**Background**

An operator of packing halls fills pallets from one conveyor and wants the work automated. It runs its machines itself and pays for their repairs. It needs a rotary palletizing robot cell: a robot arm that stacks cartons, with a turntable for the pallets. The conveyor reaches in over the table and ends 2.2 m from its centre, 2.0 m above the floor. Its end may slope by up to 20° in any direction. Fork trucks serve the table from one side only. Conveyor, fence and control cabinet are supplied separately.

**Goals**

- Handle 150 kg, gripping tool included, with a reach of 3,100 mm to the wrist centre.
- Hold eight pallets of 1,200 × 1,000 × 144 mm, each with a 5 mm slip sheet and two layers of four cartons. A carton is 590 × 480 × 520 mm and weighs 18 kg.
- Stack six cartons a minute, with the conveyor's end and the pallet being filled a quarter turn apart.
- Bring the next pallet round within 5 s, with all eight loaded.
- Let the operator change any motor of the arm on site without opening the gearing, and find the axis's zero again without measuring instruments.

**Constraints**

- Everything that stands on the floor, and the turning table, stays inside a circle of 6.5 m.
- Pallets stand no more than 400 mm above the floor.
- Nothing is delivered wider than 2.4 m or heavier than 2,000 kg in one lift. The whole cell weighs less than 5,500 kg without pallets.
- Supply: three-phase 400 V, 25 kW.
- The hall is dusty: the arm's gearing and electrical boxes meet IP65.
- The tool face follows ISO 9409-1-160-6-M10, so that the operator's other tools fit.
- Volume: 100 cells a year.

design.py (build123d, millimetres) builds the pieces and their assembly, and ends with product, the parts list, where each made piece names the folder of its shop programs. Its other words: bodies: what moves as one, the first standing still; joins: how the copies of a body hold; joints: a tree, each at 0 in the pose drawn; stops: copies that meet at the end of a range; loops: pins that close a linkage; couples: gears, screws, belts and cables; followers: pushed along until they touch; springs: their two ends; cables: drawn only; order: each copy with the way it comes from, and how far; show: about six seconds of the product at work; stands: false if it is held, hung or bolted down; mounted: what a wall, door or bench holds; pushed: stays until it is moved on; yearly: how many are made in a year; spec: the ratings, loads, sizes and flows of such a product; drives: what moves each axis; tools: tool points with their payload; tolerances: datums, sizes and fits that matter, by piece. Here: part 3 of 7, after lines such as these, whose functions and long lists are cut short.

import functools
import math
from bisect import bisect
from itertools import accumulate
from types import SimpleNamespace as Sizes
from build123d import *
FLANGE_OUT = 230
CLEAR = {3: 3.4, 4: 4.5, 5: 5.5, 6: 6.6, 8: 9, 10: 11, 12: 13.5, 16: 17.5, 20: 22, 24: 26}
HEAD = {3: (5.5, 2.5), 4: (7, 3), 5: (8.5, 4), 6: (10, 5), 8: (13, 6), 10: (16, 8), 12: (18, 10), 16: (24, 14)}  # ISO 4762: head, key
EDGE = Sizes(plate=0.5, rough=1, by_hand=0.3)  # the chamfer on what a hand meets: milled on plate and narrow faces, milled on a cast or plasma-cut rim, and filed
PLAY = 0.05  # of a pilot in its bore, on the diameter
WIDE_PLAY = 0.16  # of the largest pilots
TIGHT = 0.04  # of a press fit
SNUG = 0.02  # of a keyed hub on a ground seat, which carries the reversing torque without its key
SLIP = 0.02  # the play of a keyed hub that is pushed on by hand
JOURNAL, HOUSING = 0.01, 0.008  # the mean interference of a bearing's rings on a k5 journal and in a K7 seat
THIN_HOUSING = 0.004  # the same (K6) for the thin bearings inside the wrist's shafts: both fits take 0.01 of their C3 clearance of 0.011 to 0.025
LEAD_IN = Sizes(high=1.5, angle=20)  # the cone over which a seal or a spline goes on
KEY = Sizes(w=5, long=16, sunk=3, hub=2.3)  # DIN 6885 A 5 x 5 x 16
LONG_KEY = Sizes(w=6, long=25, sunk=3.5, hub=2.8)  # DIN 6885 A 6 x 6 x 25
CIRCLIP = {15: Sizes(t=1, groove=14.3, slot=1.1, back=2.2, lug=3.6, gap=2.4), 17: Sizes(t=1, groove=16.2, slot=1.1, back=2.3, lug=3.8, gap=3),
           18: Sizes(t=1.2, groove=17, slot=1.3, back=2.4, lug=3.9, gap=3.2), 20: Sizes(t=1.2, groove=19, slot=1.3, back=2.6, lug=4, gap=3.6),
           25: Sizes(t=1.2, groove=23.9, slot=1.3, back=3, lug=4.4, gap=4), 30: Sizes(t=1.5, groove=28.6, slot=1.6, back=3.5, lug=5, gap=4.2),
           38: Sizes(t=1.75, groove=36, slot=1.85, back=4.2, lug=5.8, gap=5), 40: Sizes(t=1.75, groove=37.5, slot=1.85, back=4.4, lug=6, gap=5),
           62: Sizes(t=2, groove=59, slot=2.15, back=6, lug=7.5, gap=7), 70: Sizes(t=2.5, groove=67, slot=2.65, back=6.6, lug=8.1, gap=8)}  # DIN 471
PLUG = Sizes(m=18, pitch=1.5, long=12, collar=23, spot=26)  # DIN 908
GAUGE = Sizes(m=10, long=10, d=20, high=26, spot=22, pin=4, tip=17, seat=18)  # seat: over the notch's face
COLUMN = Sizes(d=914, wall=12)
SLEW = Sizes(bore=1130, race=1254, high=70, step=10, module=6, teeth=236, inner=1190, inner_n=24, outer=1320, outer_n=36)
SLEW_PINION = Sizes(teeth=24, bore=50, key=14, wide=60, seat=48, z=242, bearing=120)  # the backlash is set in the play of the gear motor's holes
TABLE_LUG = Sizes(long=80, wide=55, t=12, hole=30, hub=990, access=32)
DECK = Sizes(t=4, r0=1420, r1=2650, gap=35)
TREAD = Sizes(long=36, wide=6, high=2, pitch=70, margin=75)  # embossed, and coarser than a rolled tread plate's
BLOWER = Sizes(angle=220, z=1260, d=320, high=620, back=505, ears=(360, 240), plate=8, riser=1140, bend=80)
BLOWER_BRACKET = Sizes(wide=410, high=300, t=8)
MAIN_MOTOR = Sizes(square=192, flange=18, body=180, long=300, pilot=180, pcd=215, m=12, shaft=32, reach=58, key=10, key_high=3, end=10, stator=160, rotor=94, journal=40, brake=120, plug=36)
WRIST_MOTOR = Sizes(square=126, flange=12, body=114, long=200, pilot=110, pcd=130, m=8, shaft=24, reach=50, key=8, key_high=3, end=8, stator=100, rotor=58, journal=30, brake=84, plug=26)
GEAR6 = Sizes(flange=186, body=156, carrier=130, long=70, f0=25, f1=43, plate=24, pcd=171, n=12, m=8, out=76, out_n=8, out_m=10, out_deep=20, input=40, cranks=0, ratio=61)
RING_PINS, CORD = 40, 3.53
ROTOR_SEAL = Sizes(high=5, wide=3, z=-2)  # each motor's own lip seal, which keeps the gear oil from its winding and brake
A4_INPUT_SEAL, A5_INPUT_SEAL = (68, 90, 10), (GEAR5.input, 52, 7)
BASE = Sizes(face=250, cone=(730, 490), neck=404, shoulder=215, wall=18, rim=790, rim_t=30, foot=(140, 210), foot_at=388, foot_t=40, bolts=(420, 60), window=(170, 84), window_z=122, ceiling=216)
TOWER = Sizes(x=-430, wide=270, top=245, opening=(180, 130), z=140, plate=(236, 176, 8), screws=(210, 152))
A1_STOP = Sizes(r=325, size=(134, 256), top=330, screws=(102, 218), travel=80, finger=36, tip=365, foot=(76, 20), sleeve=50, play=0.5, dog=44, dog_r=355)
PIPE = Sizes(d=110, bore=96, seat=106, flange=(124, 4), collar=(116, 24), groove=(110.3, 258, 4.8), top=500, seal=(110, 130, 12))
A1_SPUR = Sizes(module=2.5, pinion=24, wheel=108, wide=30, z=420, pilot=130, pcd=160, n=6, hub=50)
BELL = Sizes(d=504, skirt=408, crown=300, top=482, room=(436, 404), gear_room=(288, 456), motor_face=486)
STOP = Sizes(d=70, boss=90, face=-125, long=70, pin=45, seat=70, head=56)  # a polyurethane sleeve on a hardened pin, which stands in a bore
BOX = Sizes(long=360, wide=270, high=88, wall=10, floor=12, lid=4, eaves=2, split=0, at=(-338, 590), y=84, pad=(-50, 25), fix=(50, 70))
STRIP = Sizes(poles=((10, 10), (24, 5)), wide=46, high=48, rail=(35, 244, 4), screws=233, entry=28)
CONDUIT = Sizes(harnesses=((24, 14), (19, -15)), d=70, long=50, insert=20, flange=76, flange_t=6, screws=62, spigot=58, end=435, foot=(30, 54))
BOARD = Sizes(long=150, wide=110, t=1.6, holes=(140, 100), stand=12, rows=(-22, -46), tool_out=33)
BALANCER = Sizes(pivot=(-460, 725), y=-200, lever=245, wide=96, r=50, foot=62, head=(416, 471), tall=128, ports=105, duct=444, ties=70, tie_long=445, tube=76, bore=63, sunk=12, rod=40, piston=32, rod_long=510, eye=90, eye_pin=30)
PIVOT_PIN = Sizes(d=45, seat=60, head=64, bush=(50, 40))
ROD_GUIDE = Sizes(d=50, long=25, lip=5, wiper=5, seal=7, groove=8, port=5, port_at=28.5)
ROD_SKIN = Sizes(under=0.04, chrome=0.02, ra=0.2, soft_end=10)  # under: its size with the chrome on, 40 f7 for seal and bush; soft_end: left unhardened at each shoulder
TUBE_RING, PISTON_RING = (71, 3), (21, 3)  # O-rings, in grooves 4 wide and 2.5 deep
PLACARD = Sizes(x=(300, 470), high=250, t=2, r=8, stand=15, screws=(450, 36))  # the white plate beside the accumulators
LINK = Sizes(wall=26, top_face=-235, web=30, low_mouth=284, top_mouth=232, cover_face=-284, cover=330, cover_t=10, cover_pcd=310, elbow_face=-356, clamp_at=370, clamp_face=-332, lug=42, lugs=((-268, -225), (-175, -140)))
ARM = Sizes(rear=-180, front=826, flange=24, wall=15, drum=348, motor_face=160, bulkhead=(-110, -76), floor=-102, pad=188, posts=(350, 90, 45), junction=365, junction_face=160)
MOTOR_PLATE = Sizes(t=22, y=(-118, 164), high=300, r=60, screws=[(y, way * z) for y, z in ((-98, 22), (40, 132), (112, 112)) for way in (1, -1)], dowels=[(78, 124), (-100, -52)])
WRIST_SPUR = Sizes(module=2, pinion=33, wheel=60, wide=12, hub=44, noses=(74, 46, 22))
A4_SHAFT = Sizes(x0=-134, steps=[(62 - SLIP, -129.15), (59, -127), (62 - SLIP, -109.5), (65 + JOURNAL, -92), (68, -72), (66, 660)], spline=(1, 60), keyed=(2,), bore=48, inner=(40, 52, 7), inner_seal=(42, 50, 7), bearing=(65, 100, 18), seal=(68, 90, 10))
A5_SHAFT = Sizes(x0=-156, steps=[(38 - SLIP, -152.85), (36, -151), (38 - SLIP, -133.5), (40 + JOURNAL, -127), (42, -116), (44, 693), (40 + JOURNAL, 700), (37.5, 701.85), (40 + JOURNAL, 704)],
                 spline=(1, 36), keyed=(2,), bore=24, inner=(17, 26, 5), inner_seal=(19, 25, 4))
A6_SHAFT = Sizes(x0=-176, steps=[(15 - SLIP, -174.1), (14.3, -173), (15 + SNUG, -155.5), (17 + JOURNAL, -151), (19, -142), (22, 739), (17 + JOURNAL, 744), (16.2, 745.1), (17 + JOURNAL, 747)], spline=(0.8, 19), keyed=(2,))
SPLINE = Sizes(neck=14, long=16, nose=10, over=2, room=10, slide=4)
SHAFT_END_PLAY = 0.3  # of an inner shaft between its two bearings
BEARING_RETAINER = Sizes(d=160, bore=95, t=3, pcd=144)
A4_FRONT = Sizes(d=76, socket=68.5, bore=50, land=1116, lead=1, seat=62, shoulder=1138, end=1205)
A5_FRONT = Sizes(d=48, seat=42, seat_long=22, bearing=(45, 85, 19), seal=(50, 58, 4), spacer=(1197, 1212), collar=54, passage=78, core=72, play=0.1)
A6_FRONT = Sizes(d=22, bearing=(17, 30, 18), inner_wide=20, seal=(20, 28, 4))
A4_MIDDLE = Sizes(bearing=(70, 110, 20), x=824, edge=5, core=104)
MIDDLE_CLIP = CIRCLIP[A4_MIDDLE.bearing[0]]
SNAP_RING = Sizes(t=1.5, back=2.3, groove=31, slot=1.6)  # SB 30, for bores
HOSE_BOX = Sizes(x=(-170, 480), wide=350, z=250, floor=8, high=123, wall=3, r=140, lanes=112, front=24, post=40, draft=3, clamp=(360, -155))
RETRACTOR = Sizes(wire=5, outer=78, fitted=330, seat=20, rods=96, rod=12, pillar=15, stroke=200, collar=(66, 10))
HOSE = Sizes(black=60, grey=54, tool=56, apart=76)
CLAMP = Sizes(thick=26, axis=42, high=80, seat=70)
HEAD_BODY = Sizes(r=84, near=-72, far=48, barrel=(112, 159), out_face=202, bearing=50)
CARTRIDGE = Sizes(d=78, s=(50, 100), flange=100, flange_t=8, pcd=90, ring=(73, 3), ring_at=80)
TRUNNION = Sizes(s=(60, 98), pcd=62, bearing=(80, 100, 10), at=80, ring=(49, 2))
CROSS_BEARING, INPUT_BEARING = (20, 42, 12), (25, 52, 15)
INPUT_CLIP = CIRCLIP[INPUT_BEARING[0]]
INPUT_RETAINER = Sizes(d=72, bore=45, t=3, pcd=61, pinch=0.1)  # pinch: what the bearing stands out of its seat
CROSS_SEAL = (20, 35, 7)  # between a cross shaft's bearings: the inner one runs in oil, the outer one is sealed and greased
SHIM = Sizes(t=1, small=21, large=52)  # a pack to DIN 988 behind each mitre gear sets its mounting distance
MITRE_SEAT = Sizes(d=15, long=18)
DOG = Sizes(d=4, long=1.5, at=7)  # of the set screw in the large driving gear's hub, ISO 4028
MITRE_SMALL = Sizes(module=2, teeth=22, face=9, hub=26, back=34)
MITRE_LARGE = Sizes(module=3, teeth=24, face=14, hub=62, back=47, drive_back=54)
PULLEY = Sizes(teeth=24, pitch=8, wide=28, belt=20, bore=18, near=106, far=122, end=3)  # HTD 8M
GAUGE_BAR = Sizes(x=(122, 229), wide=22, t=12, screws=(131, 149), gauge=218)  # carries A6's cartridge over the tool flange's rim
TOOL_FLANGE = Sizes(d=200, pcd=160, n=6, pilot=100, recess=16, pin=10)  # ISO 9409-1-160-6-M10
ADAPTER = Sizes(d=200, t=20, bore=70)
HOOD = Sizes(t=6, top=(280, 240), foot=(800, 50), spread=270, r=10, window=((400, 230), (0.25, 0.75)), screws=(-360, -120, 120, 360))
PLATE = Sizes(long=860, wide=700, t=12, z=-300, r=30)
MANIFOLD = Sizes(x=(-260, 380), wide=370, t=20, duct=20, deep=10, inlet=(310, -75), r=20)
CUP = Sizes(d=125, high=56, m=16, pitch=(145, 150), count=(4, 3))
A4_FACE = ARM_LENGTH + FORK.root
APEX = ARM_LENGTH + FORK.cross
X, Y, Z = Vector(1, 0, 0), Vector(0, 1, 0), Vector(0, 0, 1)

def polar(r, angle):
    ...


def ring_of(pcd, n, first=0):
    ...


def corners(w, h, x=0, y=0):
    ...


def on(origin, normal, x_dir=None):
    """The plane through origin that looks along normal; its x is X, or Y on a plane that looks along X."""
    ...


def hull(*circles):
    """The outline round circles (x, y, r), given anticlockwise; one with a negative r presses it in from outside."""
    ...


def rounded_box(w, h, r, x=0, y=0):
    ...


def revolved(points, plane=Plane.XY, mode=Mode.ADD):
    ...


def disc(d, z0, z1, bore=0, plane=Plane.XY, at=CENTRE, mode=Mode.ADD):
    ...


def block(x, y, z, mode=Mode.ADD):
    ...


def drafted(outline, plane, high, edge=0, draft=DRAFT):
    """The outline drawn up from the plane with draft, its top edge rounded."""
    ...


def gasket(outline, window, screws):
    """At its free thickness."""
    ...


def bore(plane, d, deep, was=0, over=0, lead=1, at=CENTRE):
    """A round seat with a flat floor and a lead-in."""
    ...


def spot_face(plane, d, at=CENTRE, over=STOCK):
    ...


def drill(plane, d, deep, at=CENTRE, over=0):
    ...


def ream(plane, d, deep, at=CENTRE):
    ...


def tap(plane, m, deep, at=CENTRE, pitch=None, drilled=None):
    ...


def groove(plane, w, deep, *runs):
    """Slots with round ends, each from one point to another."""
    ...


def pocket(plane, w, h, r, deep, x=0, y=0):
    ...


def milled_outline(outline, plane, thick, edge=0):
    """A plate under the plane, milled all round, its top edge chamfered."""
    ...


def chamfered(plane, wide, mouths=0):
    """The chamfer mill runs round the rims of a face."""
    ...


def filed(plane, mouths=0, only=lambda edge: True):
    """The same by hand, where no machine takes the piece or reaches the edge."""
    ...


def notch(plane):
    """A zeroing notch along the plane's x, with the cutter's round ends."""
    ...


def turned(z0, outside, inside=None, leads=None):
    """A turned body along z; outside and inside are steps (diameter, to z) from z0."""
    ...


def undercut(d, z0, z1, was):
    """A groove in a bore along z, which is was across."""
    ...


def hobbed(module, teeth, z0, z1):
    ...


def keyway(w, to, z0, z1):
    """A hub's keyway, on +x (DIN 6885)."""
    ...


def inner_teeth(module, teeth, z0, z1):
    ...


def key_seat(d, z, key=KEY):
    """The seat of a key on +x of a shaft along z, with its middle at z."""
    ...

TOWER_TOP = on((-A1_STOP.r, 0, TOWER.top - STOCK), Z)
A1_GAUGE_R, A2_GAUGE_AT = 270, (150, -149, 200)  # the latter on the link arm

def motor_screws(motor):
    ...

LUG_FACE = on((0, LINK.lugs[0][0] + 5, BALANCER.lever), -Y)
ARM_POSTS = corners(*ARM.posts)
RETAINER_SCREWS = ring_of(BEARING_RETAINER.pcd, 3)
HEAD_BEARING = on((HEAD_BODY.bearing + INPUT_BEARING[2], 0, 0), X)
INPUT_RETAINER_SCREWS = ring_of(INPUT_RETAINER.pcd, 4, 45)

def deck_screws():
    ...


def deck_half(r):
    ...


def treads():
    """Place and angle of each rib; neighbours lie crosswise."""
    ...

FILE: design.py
def make_deck():
    near, far, half = deck_half(DECK.r0), deck_half(DECK.r1), (TREAD.long - TREAD.wide) / 2
    rib = drafted(hull((half, 0, TREAD.wide / 2 + TREAD.high), (-half, 0, TREAD.wide / 2 + TREAD.high)), Plane.XY, TREAD.high, draft=45)
    with BuildPart() as deck:
        with BuildSketch():
            Polygon((DECK.r0, -near), (DECK.r1, -far), (DECK.r1, far), (DECK.r0, near), align=None)
            with Locations(*deck_screws()):
                Circle(TABLE_LUG.access / 2, mode=Mode.SUBTRACT)
        extrude(amount=DECK.t)
        for z in (0, DECK.t):
            filed(Plane.XY.offset(z), mouths=len(deck_screws()))
        for z, mode in ((DECK.t, Mode.ADD), (0, Mode.SUBTRACT)):
            add([rib.moved(Pos(x, y, z) * Rot(0, 0, angle)) for x, y, angle in treads()], mode=mode)
    return deck.part


def make_table_pinion():
    gear = SLEW_PINION
    with BuildPart() as pinion:
        turned(0, [(SLEW.module * (gear.teeth + 2), gear.wide)], [(gear.bore, gear.seat), (gear.bore + 10, gear.wide)])
        hobbed(SLEW.module, gear.teeth, 0, gear.wide)
        keyway(gear.key, gear.bore / 2 + 3.8, 0, gear.seat)
    return pinion.part


BRACKET_LEG = BLOWER.back - math.sqrt((COLUMN.d / 2) ** 2 - (BLOWER_BRACKET.wide / 2 - BLOWER_BRACKET.t) ** 2)


def make_blower_bracket():
    """A channel with its back on z = 0, whose legs are welded to the column."""
    wide, t = BLOWER_BRACKET.wide, BLOWER_BRACKET.t
    with BuildPart() as bracket:
        with BuildSketch(Plane.XZ):
            with Locations((0, -BRACKET_LEG)):
                RectangleRounded(wide, 2 * BRACKET_LEG, 2.5 * t)
                RectangleRounded(wide - 2 * t, 2 * (BRACKET_LEG - t), 1.5 * t, mode=Mode.SUBTRACT)
        extrude(amount=BLOWER_BRACKET.high / 2, both=True)
        split(bisect_by=Plane.XY.offset(-BRACKET_LEG))
        tap(Plane.XY, 8, t + 3, corners(*BLOWER.ears))
        for way in (1, -1):
            filed(Plane.XZ.offset(way * BLOWER_BRACKET.high / 2))
    return bracket.part


# ================================================================ A1 drive and base fittings
SOCKETS = Sizes(power=(-38, 0, 82, 120), flange=(90, 165), screws=(70, 148), data=(48, 30), tool=(48, -30), earth=(78, 0))  # power: cut-out of a bulkhead housing, size 48 B
SOCKET_SCREWS = corners(*SOCKETS.screws, SOCKETS.power[0])


def make_connector_plate():
    w, h, t = TOWER.plate
    with BuildPart() as plate:
        with BuildSketch():
            RectangleRounded(w, h, 10)
            with Locations(*corners(*TOWER.screws)):
                Circle(CLEAR[6] / 2, mode=Mode.SUBTRACT)
            with Locations(SOCKETS.power[:2]):
                RectangleRounded(*SOCKETS.power[2:], 3, mode=Mode.SUBTRACT)
        extrude(amount=t)
        tap(Plane.XY.offset(t), 6, t + 2, SOCKET_SCREWS)
        tap(Plane.XY.offset(t), 5, t + 2, [SOCKETS.earth])
        tap(Plane.XY.offset(t), 20, t + 3, [SOCKETS.data, SOCKETS.tool], pitch=1.5)
    return plate.part


STOP_HOUSING_HIGH = A1_STOP.top - TOWER_TOP.origin.Z
STOP_HOUSING_SEAT = STOP_HOUSING_HIGH - 21


def make_stop_housing():
    s, top = A1_STOP, Plane.XY.offset(STOP_HOUSING_HIGH)
    with BuildPart() as housing:
        milled_outline(rounded_box(*s.size, 12), top, STOP_HOUSING_HIGH)
        pocket(top, s.sleeve + s.play, 2 * s.travel + s.sleeve, 24, STOP_HOUSING_HIGH - s.foot[1])
        pocket(on((0, 0, 0), -Z), s.foot[0] + 2, 2 * s.travel + s.foot[0] + 8, 36, s.foot[1] + s.play)
        spot_face(Plane.XY.offset(STOP_HOUSING_SEAT), 26, corners(*s.screws), over=STOP_HOUSING_HIGH - STOP_HOUSING_SEAT)
        drill(Plane.XY.offset(STOP_HOUSING_SEAT), CLEAR[16], STOP_HOUSING_SEAT + 0.5, corners(*s.screws))
        notch(top.shift_origin((s.r - A1_GAUGE_R, 0, STOP_HOUSING_HIGH)))
    return housing.part


def make_stop_finger():
    with BuildPart() as finger:
        turned(0, [A1_STOP.foot, (A1_STOP.finger, A1_STOP.tip - TOWER_TOP.origin.Z)])
    return finger.part


def make_stop_pin():
    with BuildPart() as pin:
        turned(-STOP.seat, [(STOP.pin, STOP.long), (STOP.head, STOP.long + 8)], [(CLEAR[16], STOP.long + 8)])
    return pin.part


def make_cable_pipe():
    """Its flange is trapped under the reducer's carrier, in whose bore its O-ring keeps the oil."""
    (flange, thick), (collar, high), (groove_d, z, wide) = PIPE.flange, PIPE.collar, PIPE.groove
    with BuildPart() as pipe:
        turned(BASE.ceiling, [(PIPE.seat + TIGHT, BASE.face - thick), (flange, BASE.face - 0.1), (collar - 0.1, z), (groove_d, z + wide), (collar - 0.1, BASE.face + high), (PIPE.d, PIPE.top)], [(PIPE.bore, PIPE.top)])
    return pipe.part


def make_centre_gear():
    gear = A1_SPUR
    with BuildPart() as wheel:
        turned(0, [(gear.module * (gear.wheel + 2), gear.wide)], [(gear.pilot + PLAY, gear.wide - 9), (gear.pcd + 20, gear.wide)])
        drill(Plane.XY.offset(gear.wide - 9), CLEAR[8], gear.wide - 8, ring_of(gear.pcd, gear.n))
        hobbed(gear.module, gear.wheel, 0, gear.wide)
    return wheel.part


A1_PINION_LONG = BELL.motor_face - 2 - A1_SPUR.z


def make_a1_pinion():
    gear, motor, teeth = A1_SPUR, MAIN_MOTOR, A1_PINION_LONG - A1_SPUR.wide - 2
    with BuildPart() as pinion:
        turned(0, [(gear.hub, teeth), (gear.module * (gear.pinion + 2), A1_PINION_LONG)], [(motor.shaft + 0.02, A1_PINION_LONG)])
        hobbed(gear.module, gear.pinion, teeth, A1_PINION_LONG)
        keyway(motor.key, motor.shaft / 2 + motor.key_high + 0.3, 0, A1_PINION_LONG)
    return pinion.part


# ================================================================ converter box
BOX_TOP, BOX_FLOOR = Plane.XY.offset(BOX.high), Plane.XY.offset(BOX.floor)
BOARD_X, BOARD_Y = (BOX.wall - BOX.long / 2 + BOX.split - 3) / 2, (BOX.wide - BOARD.wide) / 2 - 30
STRIP_X = (BOX.long / 2 - BOX.wall + BOX.split + 3) / 2
BOX_LID_SCREWS = [screw for x in (110, 316) for screw in corners(x, BOX.wide - BOX.wall)] + corners(BOX.long - BOX.wall, 90)
BOX_FIX = corners(*BOX.fix, *BOX.pad)
BOX_UPPER, BOX_LOWER = on((0, BOX.wide / 2, 36), Y), on((BOX.split + 2, -BOX.wide / 2, 47), -Y)
SIGNAL_GLANDS = [(-140 + 36 * k, 0) for k in range(4)]
POWER_GLANDS = [(26, 0), (50, -30)]
HARNESS_GLAND = [(140, -10)]
BOARD_SCREWS = corners(*BOARD.holes, BOARD_X, BOARD_Y)
TERMINAL_SCREWS = corners(0, STRIP.screws, STRIP_X)[::2]
CONDUIT_SCREWS = corners(CONDUIT.screws, CONDUIT.screws)
BOX_EARTH = (150, -100)


def make_converter_box():
    inside, deep = BOX.wide - 2 * BOX.wall, BOX.high - BOX.floor
    x0, x1 = BOX.wall - BOX.long / 2, BOX.long / 2 - BOX.wall
    with BuildPart() as box:
        milled_outline(rounded_box(BOX.long, BOX.wide, 12), BOX_TOP, BOX.high)
        pocket(BOX_TOP, BOX.split - 3 - x0, inside, 11, deep, (x0 + BOX.split - 3) / 2)
        pocket(BOX_TOP, x1 - BOX.split - 3, inside, 11, deep, (x1 + BOX.split + 3) / 2)
        tap(BOX_TOP, 5, 13, BOX_LID_SCREWS)
        drill(BOX_FLOOR, CLEAR[8], BOX.floor + 0.5, BOX_FIX)
        tap(BOX_FLOOR, 3, 7, BOARD_SCREWS + TERMINAL_SCREWS)
        tap(BOX_FLOOR, 5, BOX.floor + 2, [BOX_EARTH])
        for m, places in ((16, SIGNAL_GLANDS), (20, POWER_GLANDS), (32, HARNESS_GLAND)):
            tap(BOX_UPPER, m, BOX.wall + 3, places, pitch=1.5)
        bore(BOX_LOWER, CONDUIT.spigot + WIDE_PLAY, BOX.wall + 12)
        tap(BOX_LOWER, 5, BOX.wall + 2, CONDUIT_SCREWS)
        chamfered(on((0, 0, 0), -Z), EDGE.plate)
    return box.part


def make_converter_lid():
    with BuildPart() as lid:
        with BuildSketch():
            RectangleRounded(BOX.long + 2 * BOX.eaves, BOX.wide + 2 * BOX.eaves, 12 + BOX.eaves)
            with Locations(*BOX_LID_SCREWS):
                Circle(CLEAR[5] / 2, mode=Mode.SUBTRACT)
        extrude(amount=BOX.lid)
        for z in (0, BOX.lid):
            filed(Plane.XY.offset(z))
    return lid.part


def make_lid_gasket():
    return gasket(rounded_box(BOX.long, BOX.wide, 12), rounded_box(BOX.long - 2 * BOX.wall, BOX.wide - 2 * BOX.wall, 11), BOX_LID_SCREWS)


def make_converter_board():
    with BuildPart() as board:
        with BuildSketch():
            Rectangle(BOARD.long, BOARD.wide)
            with Locations(*corners(*BOARD.holes)):
                Circle(1.6, mode=Mode.SUBTRACT)
        extrude(amount=BOARD.t)
    return board.part


# ================================================================ counterbalance: x from the rear pivot along the rod
# Oil on the rod's side presses on the nitrogen of two accumulators, charged to 108 bar: 120 bar with the link arm upright, 186 bar with it right down, 222 bar after a fast move.
# That is 73 kN on the four tie rods, which are tightened to 35 kN each.
FOOT_FRONT = on((BALANCER.foot, 0, 0), X)
HEAD_REAR = on((BALANCER.head[0], 0, 0), -X)
HEAD_FRONT = on((BALANCER.head[1], 0, 0), X)
TIES = corners(BALANCER.ties, BALANCER.ties)
HEAD_SIDE = on((0, -BALANCER.wide / 2, 0), -Y)
GAUGE_PORT = (0, BALANCER.ports)  # in the head's front, where the link arm clears the gauge even with its rear buffer squeezed flat
PLACARD_SCREWS = corners(0, PLACARD.screws[1], PLACARD.screws[0])[::2]
TUBE_LONG = BALANCER.head[0] - BALANCER.foot + 2 * BALANCER.sunk
SQUEEZE = 0.8  # of the rod and piston seals, which are drawn free
ROD_GROUND = BALANCER.rod - ROD_SKIN.under - 2 * ROD_SKIN.chrome


def make_balancer_foot():
    b, side = BALANCER, on((0, -BALANCER.wide / 2, 0), -Y)
    with BuildPart() as foot:
        milled_outline(hull((0, 0, b.r), (b.foot - 2, 2 - b.r, 2), (b.foot - 2, b.r - 2, 2)), side, b.wide)
        ream(side, PIVOT_PIN.bush[0], b.wide + 0.5)
        bore(FOOT_FRONT, b.tube + PLAY, b.sunk)
        tap(FOOT_FRONT, 10, 20, TIES)
        drill(FOOT_FRONT.offset(-b.sunk), 5, 14, [(0, -20)])  # the breather of the dry side
        drill(on((b.foot - b.sunk - 11, 0, -b.r), -Z), 5, b.r - 19)
    return foot.part


def make_balancer_tube():
    b = BALANCER
    with BuildPart() as tube:
        turned(0, [(b.tube, TUBE_LONG - 9), (TUBE_RING[0], TUBE_LONG - 5), (b.tube, TUBE_LONG)], [(b.bore, TUBE_LONG)], {(b.bore, TUBE_LONG): LEAD_IN.high})
    return tube.part


def make_balancer_head():
    """Seal and guide bush go in from the oil's side, against a lip; the wiper is pressed against its other side."""
    b, guide, thick = BALANCER, ROD_GUIDE, BALANCER.head[1] - BALANCER.head[0]
    with BuildPart() as head:
        milled_outline(hull((-14, 12 - b.tall, 12), (14, 12 - b.tall, 12), (38, -40, 10), (38, 40, 10), (14, b.tall - 12, 12), (-14, b.tall - 12, 12), (-38, 40, 10), (-38, -40, 10)), HEAD_FRONT, thick)
        bore(HEAD_FRONT, guide.d, guide.wiper, lead=0.5)
        bore(HEAD_FRONT.offset(-guide.wiper), b.rod + 0.3, guide.lip + 2, lead=0.5)
        drill(HEAD_FRONT, CLEAR[10], thick + 0.5, TIES)
        bore(HEAD_REAR, b.tube + PLAY, b.sunk)
        bore(HEAD_REAR.offset(-b.sunk), guide.d, guide.long + guide.groove, lead=0.5)
        drill(HEAD_REAR.offset(-b.sunk), guide.port, b.duct - b.head[0] - b.sunk + 1, [(0, guide.port_at), (0, -guide.port_at)])
        tap(HEAD_REAR, PLUG.m, PLUG.long + 3, [(0, b.ports), (0, -b.ports)], pitch=PLUG.pitch, drilled=29)
        tap(HEAD_FRONT, PLUG.m, PLUG.long + 3, [GAUGE_PORT], pitch=PLUG.pitch, drilled=b.head[1] - b.duct)
        for way in (1, -1):
            end = on((b.duct, 0, way * b.tall), Z * way)
            tap(end, PLUG.m, PLUG.long + 3, pitch=PLUG.pitch, drilled=19)
            drill(end, 10, b.tall - guide.port_at)
        tap(HEAD_SIDE, 6, 11, PLACARD_SCREWS)
    return head.part


def make_placard():
    x0, x1 = PLACARD.x
    with BuildPart() as plate:
        extrude(rounded_box(x1 - x0, PLACARD.high, PLACARD.r, (x0 + x1) / 2), PLACARD.t)
        disc(CLEAR[6], 0, PLACARD.t, at=PLACARD_SCREWS, mode=Mode.SUBTRACT)
    return plate.part

def make_piston_rod():
    """From the piston's rear face; M24 x 2 into the piston, M30 x 2 into the rod eye, both with thread lock.
    The running face is induction-hardened, ground, hard-chromed and polished, and is drawn as ground; the threads stay soft and bare."""
    b, end = BALANCER, BALANCER.rod_long - BALANCER.eye
    with BuildPart() as rod:
        turned(2, [(24, b.piston - 4), (PISTON_RING[0], b.piston), (ROD_GROUND, end), (27, end + 4), (30, end + 36)], leads={(ROD_GROUND, end): LEAD_IN.high})
    return rod.part


def make_piston():
    b = BALANCER
    with BuildPart() as piston:
        turned(0, [(b.bore - 0.08, 9), (b.bore - 10, 17), (b.bore - 0.08, b.piston)], [(24, b.piston - 4), (PISTON_RING[0] + 5, b.piston)])
    return piston.part


def make_pivot_pin():
    with BuildPart() as pin:
        turned(-PIVOT_PIN.seat, [(PIVOT_PIN.d, BALANCER.wide + 0.5), (PIVOT_PIN.head, BALANCER.wide + 8.5)], [(CLEAR[16], BALANCER.wide + 8.5)])
    return pin.part


EYE_CLIP = LUG_FACE.origin.Y - LINK.lugs[1][1] - 0.5


def make_eye_pin():
    d, clip = BALANCER.eye_pin, CIRCLIP[BALANCER.eye_pin]
    with BuildPart() as pin:
        turned(EYE_CLIP - 5, [(d - TIGHT, EYE_CLIP), (clip.groove, EYE_CLIP + clip.slot), (d - TIGHT, -30), (d + TIGHT, 0), (42, 6)])
    return pin.part


# ================================================================ wrist drive
def wheel_x(k):
    """The rear face of the wheel of A4, A5 or A6 (k = 0, 1, 2)."""
    return (A4_SHAFT, A5_SHAFT, A6_SHAFT)[k].steps[1][1]


PINION_X = ARM.rear - MOTOR_PLATE.t + 2


def wrist_pinion(k):
    gear, motor = WRIST_SPUR, WRIST_MOTOR
    z0, seat = wheel_x(k) - 1 - PINION_X, motor.reach - 1
    z1 = z0 + gear.wide + 2
    with BuildPart() as pinion:
        turned(0, [(gear.hub, z0), (gear.module * (gear.pinion + 2), z1)] + [(gear.hub, seat)] * (z1 < seat), [(motor.shaft + 0.02, seat)] + [(33, z1)] * (z1 > seat))
        hobbed(gear.module, gear.pinion, z0, z1)
        keyway(motor.key, motor.shaft / 2 + motor.key_high + 0.3, 0, seat)
    return pinion.part


def make_a4_pinion():
    return wrist_pinion(0)


def make_a5_pinion():
    return wrist_pinion(1)


def make_a6_pinion():
    return wrist_pinion(2)


def wrist_wheel(shaft, nose):
    """A circlip holds its nose against the inner ring of the shaft's bearing."""
    gear, d, long = WRIST_SPUR, round(shaft.steps[2][0]), shaft.steps[2][1] - shaft.steps[1][1] - 0.5
    with BuildPart() as wheel:
        turned(0, [(gear.module * (gear.wheel + 2), gear.wide), (nose, long)], [(d, long)])
        hobbed(gear.module, gear.wheel, 0, gear.wide)
        keyway(KEY.w, d / 2 + KEY.hub, 0, long)
    return wheel.part


def make_a4_wheel():
    return wrist_wheel(A4_SHAFT, WRIST_SPUR.noses[0])


def make_a5_wheel():
    return wrist_wheel(A5_SHAFT, WRIST_SPUR.noses[1])


def make_a6_wheel():
    return wrist_wheel(A6_SHAFT, WRIST_SPUR.noses[2])


def shaft_keys(shaft, key=KEY):
    """Diameter and place of a shaft's keys of that size, each in the middle of its step."""
    starts = [shaft.x0, *[z for _, z in shaft.steps[:-1]]]
    return [(shaft.steps[k][0], (starts[k] + shaft.steps[k][1]) / 2) for k in getattr(shaft, "keyed" if key is KEY else "long_keyed", ())]


def key_seats(shaft):
    for key in (KEY, LONG_KEY):
        for d, z in shaft_keys(shaft, key):
            key_seat(d, z, key)


def spline_of(shaft):
    """Diameters and places of a drive shaft's spline, and of the socket that takes it."""
    (module, teeth), z0 = shaft.spline, shaft.steps[-1][1] + SPLINE.neck
    tip, z1 = round(module * (teeth + 2), 1), z0 + SPLINE.long
    return Sizes(tip=tip, neck=math.floor(tip - 4.5 * module), bore=round(tip - 4 * module + 0.2, 1), room=tip + module,
                 z0=z0, z1=z1, end=z1 + SPLINE.nose, mouth=z0 - SPLINE.over, floor=z1 + SPLINE.nose + SPLINE.slide)


def keyed_shaft(shaft):
    with BuildPart() as part:
        turned(shaft.x0, shaft.steps)
        key_seats(shaft)
    return part.part


def drive_shaft(shaft):
    s, inside = spline_of(shaft), None
    if hasattr(shaft, "bore"):
        seat, wide = shaft.inner[1] - THIN_HOUSING, shaft.inner[2]
        inside = [(seat, shaft.x0 + wide), (shaft.inner_seal[1], shaft.x0 + wide + shaft.inner_seal[2] + 1), (shaft.bore, s.end - wide - SHAFT_END_PLAY), (seat, s.end)]
    leads = None if inside else {(s.neck, s.end): LEAD_IN.high}
    if hasattr(shaft, "seal"):  # the shank passes the lip, which rides up onto its ground land
        land, shank = shaft.steps[-2:]
        leads = {land: (land[0] - shank[0]) / 2}
    with BuildPart() as part:
        turned(shaft.x0, [*shaft.steps, (s.neck, s.z0), (s.tip, s.z1), (s.neck, s.end)], inside, leads)
        hobbed(*shaft.spline, s.z0, s.z1)
        key_seats(shaft)
    return part.part


def extension_shaft(shaft, driver):
    """With the socket for the driver's spline, whose teeth run out into an undercut."""
    s = spline_of(driver)
    if hasattr(shaft, "inside"):
        turned(shaft.x0, shaft.steps, [(s.bore, s.floor), *shaft.inside], {(s.bore, s.mouth): LEAD_IN.high, **getattr(shaft, "leads", {})})
    else:
        turned(shaft.x0, shaft.steps)
        ream(on((0, 0, s.mouth), -Z), s.bore, s.floor - s.mouth)
    undercut(s.room, s.z1 + SPLINE.over, s.z1 + SPLINE.over + SPLINE.room, s.bore)
    inner_teeth(*driver.spline, s.mouth, s.z1 + SPLINE.over)
    key_seats(shaft)


# Along the forearm: the backs of the two driving mitre gears, the rear face of the A6 bearing's outer ring, and the floors of the two seals
A5_GEAR_X, A6_GEAR_X = APEX - MITRE_LARGE.drive_back, APEX - MITRE_SMALL.back
A6_BEARING_X = A6_GEAR_X - SHIM.t - (A6_FRONT.inner_wide + A6_FRONT.bearing[2]) / 2
A5_SEAL_X, A6_SEAL_X = A4_FRONT.end - A5_FRONT.seal[2] - 0.5, A6_BEARING_X - A6_FRONT.seal[2] - 2
A5_SHIM_X, A5_NOSE_X, SNAP_RING_X = A4_FACE + A5_FRONT.bearing[2], A5_GEAR_X + A5_FRONT.seat_long, A6_BEARING_X + A6_FRONT.bearing[2]
MIDDLE_CLIP_X, A4_SEAL_LAND = A4_MIDDLE.x - MIDDLE_CLIP.slot, (A4_INPUT_SEAL[0], A4_FRONT.shoulder)
A4_EXTENSION = Sizes(x0=spline_of(A4_SHAFT).mouth, keyed=(-1,), leads={A4_SEAL_LAND: A4_FRONT.lead},
                     steps=[(A4_FRONT.socket, MIDDLE_CLIP_X - A4_MIDDLE.edge), (A4_MIDDLE.bearing[0] + JOURNAL, MIDDLE_CLIP_X), (MIDDLE_CLIP.groove, A4_MIDDLE.x),
                            (A4_MIDDLE.bearing[0] + JOURNAL, A4_MIDDLE.x + A4_MIDDLE.bearing[2]), (A4_FRONT.d, A4_FRONT.land), A4_SEAL_LAND, (A4_FRONT.seat + SNUG, A4_FRONT.end)],
                     inside=[(A4_FRONT.bore, A5_FRONT.spacer[0] - 3), (A5_FRONT.seal[0] + 3, A5_SEAL_X), (A5_FRONT.seal[1], A4_FRONT.end)])
A5_EXTENSION = Sizes(x0=spline_of(A5_SHAFT).mouth, steps=[(A5_FRONT.d, A5_FRONT.spacer[0]), (A5_FRONT.bearing[0] + JOURNAL, A5_SHIM_X - 0.5), (A5_FRONT.seat - SLIP, A5_NOSE_X)], keyed=(-1,),
                     inside=[(A5_SHAFT.bore, A6_SEAL_X), (A6_FRONT.seal[1], A6_BEARING_X), (A6_FRONT.bearing[1] - THIN_HOUSING, A5_NOSE_X)])
A6_EXTENSION = Sizes(x0=spline_of(A6_SHAFT).mouth, keyed=(-1,), steps=[(A6_FRONT.d, A6_SEAL_X - 3), (A6_FRONT.seal[0], A6_GEAR_X - SHIM.t - A6_FRONT.inner_wide),
                                                                       (A6_FRONT.bearing[0] + JOURNAL, A6_GEAR_X - SHIM.t - 0.5), (MITRE_SEAT.d + SNUG, A6_GEAR_X + MITRE_SEAT.long)])


def pulley_seat(z):
    """The steps of a shaft's end for a pulley at z and its circlip."""
    clip, end = CIRCLIP[PULLEY.bore], z + PULLEY.wide
    return [(PULLEY.bore + SNUG, end), (clip.groove, end + clip.slot), (PULLEY.bore - SLIP, end + PULLEY.end)]


def cross_shaft(mitre_back, bearings, pulley):
    """From the apex of its mitre gear: gear seat, the collar that takes the gear's thrust, journal, circlip groove, and the pulley's seat."""
    d, clip = CROSS_BEARING[0], CIRCLIP[CROSS_BEARING[0]]
    return Sizes(x0=mitre_back - MITRE_SEAT.long, keyed=(0,), long_keyed=(-3,),
                 steps=[(MITRE_SEAT.d + SNUG, mitre_back + SHIM.t), (25, bearings[0]), (d + JOURNAL, bearings[1]), (clip.groove, bearings[1] + clip.slot), (d + JOURNAL, pulley), *pulley_seat(pulley)])


A5_CROSS = cross_shaft(MITRE_LARGE.back, CARTRIDGE.s, PULLEY.far)
A6_CROSS = cross_shaft(MITRE_SMALL.back, CARTRIDGE.s, PULLEY.near)
A6_TILT = cross_shaft(MITRE_SMALL.back, TRUNNION.s, PULLEY.near)
# The A6 input shaft's collar takes the mitre gear's thrust to the bearing; its far end slides in the reducer's crank, with the shoulder 2 clear.
A6_INPUT = Sizes(x0=MITRE_SMALL.back - MITRE_SEAT.long, keyed=(0,), long_keyed=(-1,),
                 steps=[(MITRE_SEAT.d + SNUG, MITRE_SMALL.back + SHIM.t), (32, HEAD_BODY.bearing), (INPUT_BEARING[0] + JOURNAL, HEAD_BEARING.origin.X), (INPUT_CLIP.groove, HEAD_BEARING.origin.X + INPUT_CLIP.slot),
                        (INPUT_BEARING[0] - SLIP, HEAD_BODY.out_face - GEAR6.long - 2), (20 - SLIP, HEAD_BODY.out_face - 30)])


def make_a4_shaft():
    return drive_shaft(A4_SHAFT)


def make_a5_shaft():
    return drive_shaft(A5_SHAFT)


def make_a6_shaft():
    return drive_shaft(A6_SHAFT)


def make_a4_extension_shaft():
    with BuildPart() as part:
        extension_shaft(A4_EXTENSION, A4_SHAFT)
    return part.part


def make_a5_extension_shaft():
    """The hole for the dog of the mitre gear's set screw is drilled once the shims are chosen."""
    with BuildPart() as part:
        extension_shaft(A5_EXTENSION, A5_SHAFT)
        undercut(SNAP_RING.groove, SNAP_RING_X, SNAP_RING_X + SNAP_RING.slot, A6_FRONT.bearing[1])
        drill(on((0, -A5_FRONT.seat / 2, A5_GEAR_X + DOG.at), -Y), DOG.d, DOG.long + 0.5)
    return part.part


def make_a6_extension_shaft():
    with BuildPart() as part:
        extension_shaft(A6_EXTENSION, A6_SHAFT)
    return part.part


def make_bearing_spacer():
    """Shrunk onto the A5 extension shaft behind its bearing; the lip of the front seal runs on it."""
    (x0, x1), land = A5_FRONT.spacer, A5_FRONT.seal[0]
    with BuildPart() as spacer:
        turned(x0, [(land, x1), (A5_FRONT.collar, A4_FACE)], [(A5_FRONT.bearing[0] - TIGHT, A4_FACE)], {(land, x0): (land - A5_FRONT.d) / 2})
    return spacer.part


def retainer(size, m, screws):
    with BuildPart() as plate:
        disc(size.d, 0, size.t, size.bore)
        disc(CLEAR[m], 0, size.t, at=screws, mode=Mode.SUBTRACT)
    return plate.part


def make_bearing_retainer():
    """It keeps the A4 shaft's bearing in its seat."""
    return retainer(BEARING_RETAINER, 5, RETAINER_SCREWS)


def make_input_retainer():
    """It clamps the outer ring of the A6 input shaft's bearing, and takes the mitre gear's thrust."""
    return retainer(INPUT_RETAINER, 4, INPUT_RETAINER_SCREWS)


def make_a5_cross_shaft():
    return keyed_shaft(A5_CROSS)


def make_a6_cross_shaft():
    return keyed_shaft(A6_CROSS)


def make_a6_tilt_shaft():
    return keyed_shaft(A6_TILT)


def make_a6_input_shaft():
    return keyed_shaft(A6_INPUT)


def bearing_seats(s):
    _, d, wide = CROSS_BEARING
    return [(d - HOUSING, s[0] + wide), (CROSS_SEAL[1], s[1] - wide), (d - HOUSING, s[1])]


def make_bearing_cartridge():
    c = CARTRIDGE
    with BuildPart() as cartridge:
        turned(c.s[0], [(c.d, c.ring_at - 2), (c.ring[0], c.ring_at + 2), (c.d, c.s[1] - c.flange_t), (c.flange, c.s[1])], bearing_seats(c.s))
        drill(Plane.XY.offset(c.s[1]), CLEAR[5], c.flange_t + 0.5, ring_of(c.pcd, 4, 45))
    return cartridge.part


def make_trunnion():
    t = TRUNNION
    with BuildPart() as trunnion:
        turned(t.s[0], [(t.bearing[0] + JOURNAL, t.at + t.bearing[2]), (t.bearing[0] + 5, t.s[1])], bearing_seats(t.s))
        drill(Plane.XY.offset(t.s[1]), CLEAR[6], t.s[1] - t.s[0] + 0.5, ring_of(t.pcd, 6))
    return trunnion.part


def make_tool_flange():
    """Its face is z = 0. ISO 9409-1-160-6-M10: pilot 100 H7, pin hole 10 H7."""
    f, back = TOOL_FLANGE, HEAD_BODY.out_face - FLANGE_OUT
    with BuildPart() as flange:
        turned(back - 4, [(f.d - 50, back + 4), (f.d, 0)], [(GEAR6.carrier + PLAY, back), (30, -f.recess), (f.pilot, 0)])
        drill(Plane.XY.offset(-f.recess), CLEAR[10], -back - f.recess + 0.5, ring_of(GEAR6.out, GEAR6.out_n, 22.5))
        tap(Plane.XY, 10, 17.5, ring_of(f.pcd, f.n, 30))
        ream(Plane.XY, f.pin, -back - 3, ring_of(f.pcd, 1, 180))
        notch(on((0, f.d / 2, GAUGE_BAR.gauge - FLANGE_OUT), Y, Z))
    return flange.part


# ================================================================ hose box: z from its floor's underside
HOSE_Z = HOSE_BOX.floor + 60
HOSE_BOX_POSTS = [(HOSE_BOX.post, 0)]
FLOOR_HOLE = (ARM.junction, 0)
HOSE_END = (120, -HOSE_BOX.lanes)
FRONT_X = HOSE_BOX.x[1] - HOSE_BOX.front
FRONT_SCREWS = [(FRONT_X + HOSE_BOX.front / 2, y) for y in (-50, 50)]
CONDUIT_END = on((CONDUIT.end, HOSE_BOX.clamp[1] + HOSE.apart / 2, -CLAMP.axis), -X, -Y)
CONDUIT_END_SCREWS = corners(0, CONDUIT.foot[1], CONDUIT.end - CONDUIT.foot[0] / 2, CONDUIT_END.origin.Y)[::2]
STOP_PILLAR = RETRACTOR.fitted - RETRACTOR.stroke
RETRACTOR_END = FRONT_X - RETRACTOR.fitted - RETRACTOR.seat


def hose_box_outline(less=0):
    (x0, x1), half, r = HOSE_BOX.x, HOSE_BOX.wide / 2, HOSE_BOX.r
    return hull((x0 + r, r - half, r - less), (x1 + 60, 20 - half, 20 - less), (x1 + 60, half - 20, 20 - less), (x0 + r, half - r, r - less))


def make_hose_box_floor():
    with BuildPart() as floor:
        with BuildSketch():
            add(hose_box_outline())
            split(bisect_by=Plane.YZ.offset(HOSE_BOX.x[1]), keep=Keep.BOTTOM)
            for d, points in ((CLEAR[10], ARM_POSTS + [HOSE_BOX.clamp]), (CLEAR[6], FRONT_SCREWS + HOSE_BOX_POSTS + CONDUIT_END_SCREWS + [HOSE_END]), (24, [FLOOR_HOLE])):
                with Locations(*points):
                    Circle(d / 2, mode=Mode.SUBTRACT)
        extrude(amount=HOSE_BOX.floor)
        for plane in (Plane.XY.offset(HOSE_BOX.floor), on((0, 0, 0), -Z)):
            chamfered(plane, EDGE.plate)
    return floor.part


def hose_box_hood(less, below=0):
    """The cover's outside, or with less its inside: the tool that it is drawn over."""
    outline = hose_box_outline(less - below * math.tan(math.radians(HOSE_BOX.draft)))
    return drafted(outline, Plane.XY.offset(HOSE_BOX.floor - below), HOSE_BOX.high + below - less, 12 - less, HOSE_BOX.draft)


def make_hose_box_cover():
    with BuildPart() as cover:
        add(hose_box_hood(0))
        add(hose_box_hood(HOSE_BOX.wall), mode=Mode.SUBTRACT)
        split(bisect_by=Plane.YZ.offset(HOSE_BOX.x[1]), keep=Keep.BOTTOM)
        split(bisect_by=Plane.XY.offset(HOSE_BOX.floor + 0.5))  # it stands on its posts, with the trimmed rim just clear
        drill(Plane.XY.offset(HOSE_BOX.floor + HOSE_BOX.high), CLEAR[6], HOSE_BOX.wall + 1, FRONT_SCREWS + HOSE_BOX_POSTS)
    return cover.part


def make_hose_box_front():
    high, front = HOSE_BOX.high - HOSE_BOX.wall, on((HOSE_BOX.x[1], 0, HOSE_BOX.floor), X)
    with BuildPart() as wall:
        milled_outline(rounded_box(HOSE_BOX.wide - 22, high, 12, 0, high / 2), front, HOSE_BOX.front, EDGE.plate)
        bore(front, HOSE.tool + 8, HOSE_BOX.front + 0.5, lead=2, at=[(HOSE_BOX.lanes, HOSE_Z - HOSE_BOX.floor)])
        drill(front, CLEAR[6], HOSE_BOX.front + 0.5, [(HOSE_BOX.lanes, HOSE_Z - HOSE_BOX.floor + way * RETRACTOR.rods / 2) for way in (1, -1)])
        tap(on((0, 0, HOSE_BOX.floor), -Z), 6, 16, [(x, -y) for x, y in FRONT_SCREWS])
        tap(on((0, 0, HOSE_BOX.floor + high), Z), 6, 16, FRONT_SCREWS)
    return wall.part


def make_guide_rod():
    long = RETRACTOR.stroke + RETRACTOR.seat
    with BuildPart() as rod:
        turned(0, [(RETRACTOR.rod, long)])
        tap(Plane.XY.offset(long), 6, 14)
        tap(on((0, 0, 0), -Z), 6, 14)
    return rod.part


def make_spring_seat():
    """A split collar that lies in a groove of the hose is pressed into its back."""
    top = Plane.XY.offset(RETRACTOR.seat)
    with BuildPart() as seat:
        milled_outline(rounded_box(RETRACTOR.outer + 8, RETRACTOR.rods + 20, 30), top, RETRACTOR.seat)
        bore(top, HOSE.tool + 1, RETRACTOR.seat + 0.5)
        bore(on((0, 0, 0), -Z), *RETRACTOR.collar, was=HOSE.tool + 1)
        ream(top, RETRACTOR.rod + 0.3, RETRACTOR.seat + 0.5, [(0, way * RETRACTOR.rods / 2) for way in (1, -1)])
    return seat.part


def make_return_spring():
    """The taut hose runs through it and keeps it straight."""
    with BuildPart() as spring:
        disc(RETRACTOR.outer, 0, RETRACTOR.fitted, RETRACTOR.outer - 2 * RETRACTOR.wire)
    return spring.part


# ================================================================ gripper
CUPS = [((i - (CUP.count[0] - 1) / 2) * CUP.pitch[0], (j - (CUP.count[1] - 1) / 2) * CUP.pitch[1]) for i in range(CUP.count[0]) for j in range(CUP.count[1])]
HOOD_SCREWS = [(x, way * (HOOD.spread + HOOD.foot[1] / 2)) for x in HOOD.screws for way in (1, -1)]
MANIFOLD_SCREWS = [(x, y) for x in (-145, 0, 145) for y in (-75, 75)] + [(x, y) for x in (-245, 360) for y in (-165, 165)]
VALVE_SCREWS = corners(90, 70, *MANIFOLD.inlet)[::2]
SWITCH_AT = (MANIFOLD.inlet[0], 120)
HOOD_HOLES = ring_of(TOOL_FLANGE.pcd, TOOL_FLANGE.n, 30)


def make_adapter():
    with BuildPart() as adapter:
        turned(-ADAPTER.t, [(ADAPTER.d, 0), (TOOL_FLANGE.pilot - PLAY, 5)], [(ADAPTER.bore, 5)])
        drill(Plane.XY, CLEAR[10], ADAPTER.t + 0.5, HOOD_HOLES)
        ream(Plane.XY, TOOL_FLANGE.pin + 0.05, ADAPTER.t + 0.5, ring_of(TOOL_FLANGE.pcd, 1))
    return adapter.part


def hood_line():
    """The corners (y, z) of the hood's mid-surface, from the middle of its top to the end of a foot."""
    top, foot = -ADAPTER.t - HOOD.t / 2, PLATE.z + HOOD.t / 2
    return [(0, top), (HOOD.top[1] / 2, top), (HOOD.spread, foot), (HOOD.spread + HOOD.foot[1], foot)]


def hood_flat():
    """The bend angle, and the distances along the flat at which top, bend, side, bend and foot end."""
    _, a, b, end = hood_line()
    angle = math.atan2(a[1] - b[1], b[0] - a[0])
    back, arc = (HOOD.r + HOOD.t / 2) * math.tan(angle / 2), angle * (HOOD.r + 0.43 * HOOD.t)
    return math.degrees(angle), list(accumulate([a[0] - back, arc, math.dist(a, b) - 2 * back, arc, end[0] - b[0] - back]))


def hood_side():
    """The flat of a slanted side, from its upper edge: a trapezium with a window."""
    _, ends = hood_flat()
    long, (upper, lower), (near, far) = ends[2] - ends[1], (HOOD.top[0] / 2, HOOD.foot[0] / 2), HOOD.window[1]
    with BuildSketch() as side:
        Polygon((-upper, 0), (upper, 0), (upper, 12), (lower, long - 12), (lower, long), (-lower, long), (-lower, long - 12), (-upper, 12), align=None)
        with BuildSketch(mode=Mode.SUBTRACT) as window:
            wide, narrow = (w / 2 for w in HOOD.window[0])
            Polygon((-narrow, near * long), (narrow, near * long), (wide, far * long), (-wide, far * long), align=None)
            fillet(window.vertices(), 12)
    return side.sketch


def make_hood():
    angle, ends = hood_flat()
    _, a, b, end = hood_line()
    mid, slope = HOOD.r + HOOD.t / 2, Vector(0, *polar(1, -angle))
    back, normal = mid * math.tan(math.radians(angle / 2)), X.cross(slope)
    with BuildPart() as hood:
        block((-HOOD.top[0] / 2, HOOD.top[0] / 2), (0, ends[0]), (a[1] - HOOD.t / 2, a[1] + HOOD.t / 2))
        block((-HOOD.foot[0] / 2, HOOD.foot[0] / 2), (b[0] + back, end[0]), (b[1] - HOOD.t / 2, b[1] + HOOD.t / 2))
        extrude(on(Vector(0, *a) + slope * back, normal).location * hood_side(), HOOD.t / 2, both=True)
        for long, y, z, way in ((HOOD.top[0], a[0] - back, a[1], -1), (HOOD.foot[0], b[0] + back, b[1], 1)):
            revolve(Face.make_rect(long, HOOD.t, on((0, y, z), Y)), Axis((0, y, z + way * mid), -X), angle)
        mirror(about=Plane.XZ)
        cut = [edge for side in hood.faces() if 2 * side.area < HOOD.t * side.outer_wire().length for edge in side.edges()]
        chamfer([edge for edge in cut if cut.count(edge) == 1], EDGE.by_hand)  # both sides of the outline and the windows
        disc(CLEAR[10], PLATE.z, 0, at=HOOD_HOLES, mode=Mode.SUBTRACT)
        disc(CLEAR[8], PLATE.z, 0, at=HOOD_SCREWS, mode=Mode.SUBTRACT)
        disc(ADAPTER.bore, PLATE.z, 0, mode=Mode.SUBTRACT)
    return hood.part


def make_suction_plate():
    top = Plane.XY.offset(PLATE.z)
    with BuildPart() as plate:
        with BuildSketch(top):
            RectangleRounded(PLATE.long, PLATE.wide, PLATE.r)
        extrude(amount=-PLATE.t)
        tap(top, 8, PLATE.t + 3, HOOD_SCREWS + MANIFOLD_SCREWS)
        tap(top, CUP.m, PLATE.t + 3, CUPS, pitch=1.5)
        for plane in (top, on((0, 0, PLATE.z - PLATE.t), -Z)):
            chamfered(plane, EDGE.plate)
    return plate.part


def make_manifold():
    """The suction plate closes its ducts. The flange sealant between them and under the valve is left off"""
    (x0, x1), top, under = MANIFOLD.x, Plane.XY.offset(PLATE.z + MANIFOLD.t), on((0, 0, PLATE.z), -Z)
    rows, across = sorted({y for _, y in CUPS}), MANIFOLD.inlet[0]
    with BuildPart() as manifold:
        milled_outline(rounded_box(x1 - x0, MANIFOLD.wide, MANIFOLD.r, (x0 + x1) / 2), top, MANIFOLD.t, 2)
        drill(top, CLEAR[8], MANIFOLD.t + 0.5, MANIFOLD_SCREWS)
        drill(top, 25, MANIFOLD.t - MANIFOLD.deep + 1, [MANIFOLD.inlet])
        tap(top, 8, 12, VALVE_SCREWS)
        tap(top, 12, MANIFOLD.t - MANIFOLD.deep + 3, [SWITCH_AT], pitch=1)
        groove(under, MANIFOLD.duct, MANIFOLD.deep, *[((CUPS[0][0], y), (across, y)) for y in rows], ((across, rows[0]), (across, rows[-1])))
    return manifold.part


# ================================================================ bought: fasteners, bearings, seals
def hexagon(flats, z0, z1, mode=Mode.ADD):
    add(Solid.extrude(Face(Wire.make_polygon([(*p, z0) for p in ring_of(flats / math.cos(math.pi / 6), 6)])), Z * (z1 - z0)), mode=mode)


@functools.cache
def cap_screw(m, long):
    d, key = HEAD[m]
    with BuildPart() as screw:
        revolved([(0, -long), (m / 2 - 0.3, -long), (m / 2, 0.3 - long), (m / 2, 0), (d / 2, 0), (d / 2, 0.9 * m), (d / 2 - 0.09 * m, m), (0, m)])
        hexagon(key, 0.45 * m, m, Mode.SUBTRACT)
    return screw.part


@functools.cache
def hexagon_bolt(m, long):
    with BuildPart() as bolt:
        disc(m, -long, 0)
        hexagon(1.5 * m, 0, 0.625 * m)
    return bolt.part


def ring(d, outer, wide):
    with BuildPart() as part:
        disc(outer, 0, wide, d)
    return part.part


def make_tie_nut():
    with BuildPart() as nut:
        hexagon(16, 0, 8.4)
        disc(10, 0, 8.4, mode=Mode.SUBTRACT)
    return nut.part


def make_tie_rod():
    with BuildPart() as rod:
        disc(10, -BALANCER.tie_long, 0)
    return rod.part


def make_set_screw():
    with BuildPart() as screw:
        disc(6, DOG.long - 8, 0)
        disc(DOG.d, -8, 0)
        hexagon(3, -3, 0, Mode.SUBTRACT)
    return screw.part


def make_dowel():
    with BuildPart() as dowel:
        revolved([(0, 0), (4, 0), (5, 1), (5, 23), (4, 24), (0, 24)])
    return dowel.part


def make_clamp_stud():
    with BuildPart() as stud:
        disc(6, -25, 0)
    return stud.part


def parallel_key(size):
    with BuildPart() as key:
        with BuildSketch():
            SlotOverall(size.long, size.w)
        extrude(amount=size.w)
    return key.part


def make_snap_ring():
    """Sprung into its groove."""
    with BuildPart() as part:
        disc(SNAP_RING.groove, 0, SNAP_RING.t, SNAP_RING.groove - 2 * SNAP_RING.back)
        block((-3, 3), (0, SNAP_RING.groove), (0, SNAP_RING.t), Mode.SUBTRACT)
    return part.part


def circlip(d):
    """Sprung into its groove."""
    clip = CIRCLIP[d]
    r, across = clip.groove / 2, clip.gap / 2 + 2
    with BuildPart() as part:
        with BuildSketch():
            with Locations((0, 0.2 * clip.back)):
                Circle(r + 0.8 * clip.back)
            with Locations((-across, -0.6 * r), (across, -0.6 * r)):
                Rectangle(4, r + clip.lug, align=(Align.CENTER, Align.MAX))
            Circle(r + clip.lug, mode=Mode.INTERSECT)
            Circle(r, mode=Mode.SUBTRACT)
            Rectangle(clip.gap, r + 2 * clip.lug, align=(Align.CENTER, Align.MAX), mode=Mode.SUBTRACT)
            with Locations(*[(x, -math.sqrt((r + clip.lug - 2) ** 2 - across ** 2)) for x in (across, -across)]):
                Circle(1, mode=Mode.SUBTRACT)
        extrude(amount=clip.t)
    return part.part


def standoff(flats, high, m, deep, stud=0):
    with BuildPart() as post:
        hexagon(flats, 0, high)
        disc(m, high - deep, high, mode=Mode.SUBTRACT)
        if stud:
            disc(m, -stud, 0)
        else:
            disc(m, 0, deep, mode=Mode.SUBTRACT)
    return post.part


def race(d, outer, wide):
    """Of a ball bearing: the radius of the inner ring's land, and the depth and half width of its groove."""
    return d / 2 + 0.16 * (outer - d), 0.035 * (outer - d), min(0.3 * wide, 0.14 * (outer - d))


@functools.cache
def inner_ring(d, outer, wide):
    land, deep, half = race(d, outer, wide)
    mid = wide / 2
    with BuildPart() as part:
        revolved([(d / 2 + 0.3, 0), (land, 0), (land, mid - half), (land - deep, mid - half / 2), (land - deep, mid + half / 2), (land, mid + half), (land, wide), (d / 2 + 0.3, wide), (d / 2, wide - 0.3), (d / 2, 0.3)])
    return part.part


@functools.cache
def outer_ring(d, outer, wide):
    """With its row of balls as one ring"""
    land, deep, half = race(d, outer, wide)
    mid, lip, land = wide / 2, outer / 2 - 0.16 * (outer - d), land + 0.04
    balls = [(lip, mid + half), (land, mid + half), (land - deep, mid + half / 2), (land - deep, mid - half / 2), (land, mid - half), (lip, mid - half)]
    with BuildPart() as part:
        revolved([(lip, 0), (outer / 2 - 0.3, 0), (outer / 2, 0.3), (outer / 2, wide - 0.3), (outer / 2 - 0.3, wide), (lip, wide), *balls])
    return part.part


def lip_seal(d, outer, wide, grip=0):
    r, rim, t = d / 2, outer / 2, (outer - d) / 8
    with BuildPart() as seal:
        revolved([(r + t, 0), (rim, 0), (rim, wide), (rim - t, wide), (rim - t, t), (r + 2 * t, t), (r + 1.5 * t, 0.8 * wide), (r - grip, 0.8 * wide), (r - grip, 0.65 * wide)])
    return seal.part


def turning_seal(d, outer, wide):
    """It turns with the shaft in whose bore its case is tight."""
    return lip_seal(d, outer + TIGHT, wide)


def make_grommet():
    with BuildPart() as grommet:
        disc(30, -2.5, HOSE_BOX.floor + 2.5, 11)
        disc(30, 0, HOSE_BOX.floor, 24, mode=Mode.SUBTRACT)
    return grommet.part


def make_pipe_bush():
    r = PIPE.bore / 2
    with BuildPart() as bush:
        revolved([(r - 3, -20), (r - 1, -20), (r + 0.05, -18), (r + 0.05, 0), (PIPE.d / 2, 0), (PIPE.d / 2, 5), (r + 1, 5), (r - 3, 1)])
    return bush.part


def o_ring(d, cord=CORD):
    with BuildPart() as seal:
        Torus(d / 2 + cord / 2, cord / 2)
    return seal.part


def make_oil_plug():
    with BuildPart() as plug:
        disc(PLUG.m, -PLUG.long, 0)
        disc(PLUG.collar, 0, 4)
        hexagon(8, -4, 4, Mode.SUBTRACT)
    return plug.part


def make_gauge_cartridge():
    with BuildPart() as gauge:
        disc(GAUGE.m, -GAUGE.long, 0)
        revolved([(0, -GAUGE.tip), (GAUGE.pin / 2, 3 - GAUGE.tip), (GAUGE.pin / 2, -GAUGE.long), (0, -GAUGE.long)])
        hexagon(17, 0, 10)
        revolved([(0, 10), (8, 10), (8, 14), (GAUGE.d / 2, 14), (GAUGE.d / 2, GAUGE.high - 2), (GAUGE.d / 2 - 2, GAUGE.high), (0, GAUGE.high)])
    return gauge.part


def make_stop_buffer():
    with BuildPart() as buffer:
        disc(STOP.d, 0, STOP.long, STOP.pin + 0.1)
        chamfer(buffer.edges().filter_by(GeomType.CIRCLE).group_by(SortBy.RADIUS)[-1], 3)
    return buffer.part


def make_wrist_buffer():
    with BuildPart() as buffer:
        disc(30, 0, 20)
        disc(8, -10, 0)
    return buffer.part


# ================================================================ bought: servo motors, with the flange on z = 0 and the shaft toward +z
def motor_rear(motor):
    return -0.7 * motor.long


def motor_bearing(motor):
    return motor.journal, 2 * motor.journal, 0.5 * motor.journal


def motor_plugs(motor):
    """Where the power lead and the resolver lead leave their angled plugs, toward -z."""
    return [(motor.body / 2 + motor.plug / 2, way * 0.6 * motor.plug, motor_rear(motor) - 0.22 * motor.long) for way in (1, -1)]


def octagon(flats, z0, z1):
    add(Solid.extrude(Face(Wire.make_polygon([(*p, z0) for p in ring_of(flats / math.cos(math.pi / 8), 8, 22.5)])), Z * (z1 - z0)))


def motor_housing(motor):
    rear, (d, seat, wide) = motor_rear(motor), motor_bearing(motor)
    with BuildPart() as housing:
        with BuildSketch():
            Rectangle(motor.square, motor.square)
            chamfer(vertices(), 0.1 * motor.square)
        extrude(amount=-motor.flange)
        disc(CLEAR[motor.m], -motor.flange, 0, at=motor_screws(motor), mode=Mode.SUBTRACT)
        revolved([(0, 0), (motor.pilot / 2, 0), (motor.pilot / 2, 3), (motor.pilot / 2 - 1, 4), (0, 4)])
        for flats, z0, z1 in ((motor.body, rear, rear + 24), (motor.body - 5, rear + 24, -motor.flange - 24), (motor.body, -motor.flange - 24, -motor.flange)):
            octagon(flats, z0, z1)
        hole, seal = d / 2 + 1, d / 2 + ROTOR_SEAL.high
        revolved([(0, 4), (seat / 2, 4), (seat / 2, 1), (seal, 1), (seal, -2), (seat / 2, -2), (seat / 2, -wide - 4), (motor.stator / 2, -wide - 4), (motor.stator / 2, rear + wide + 4), (seat / 2, rear + wide + 4),
                  (seat / 2, rear + 2), (hole, rear + 2), (hole, rear), (0, rear)], mode=Mode.SUBTRACT)
    return housing.part
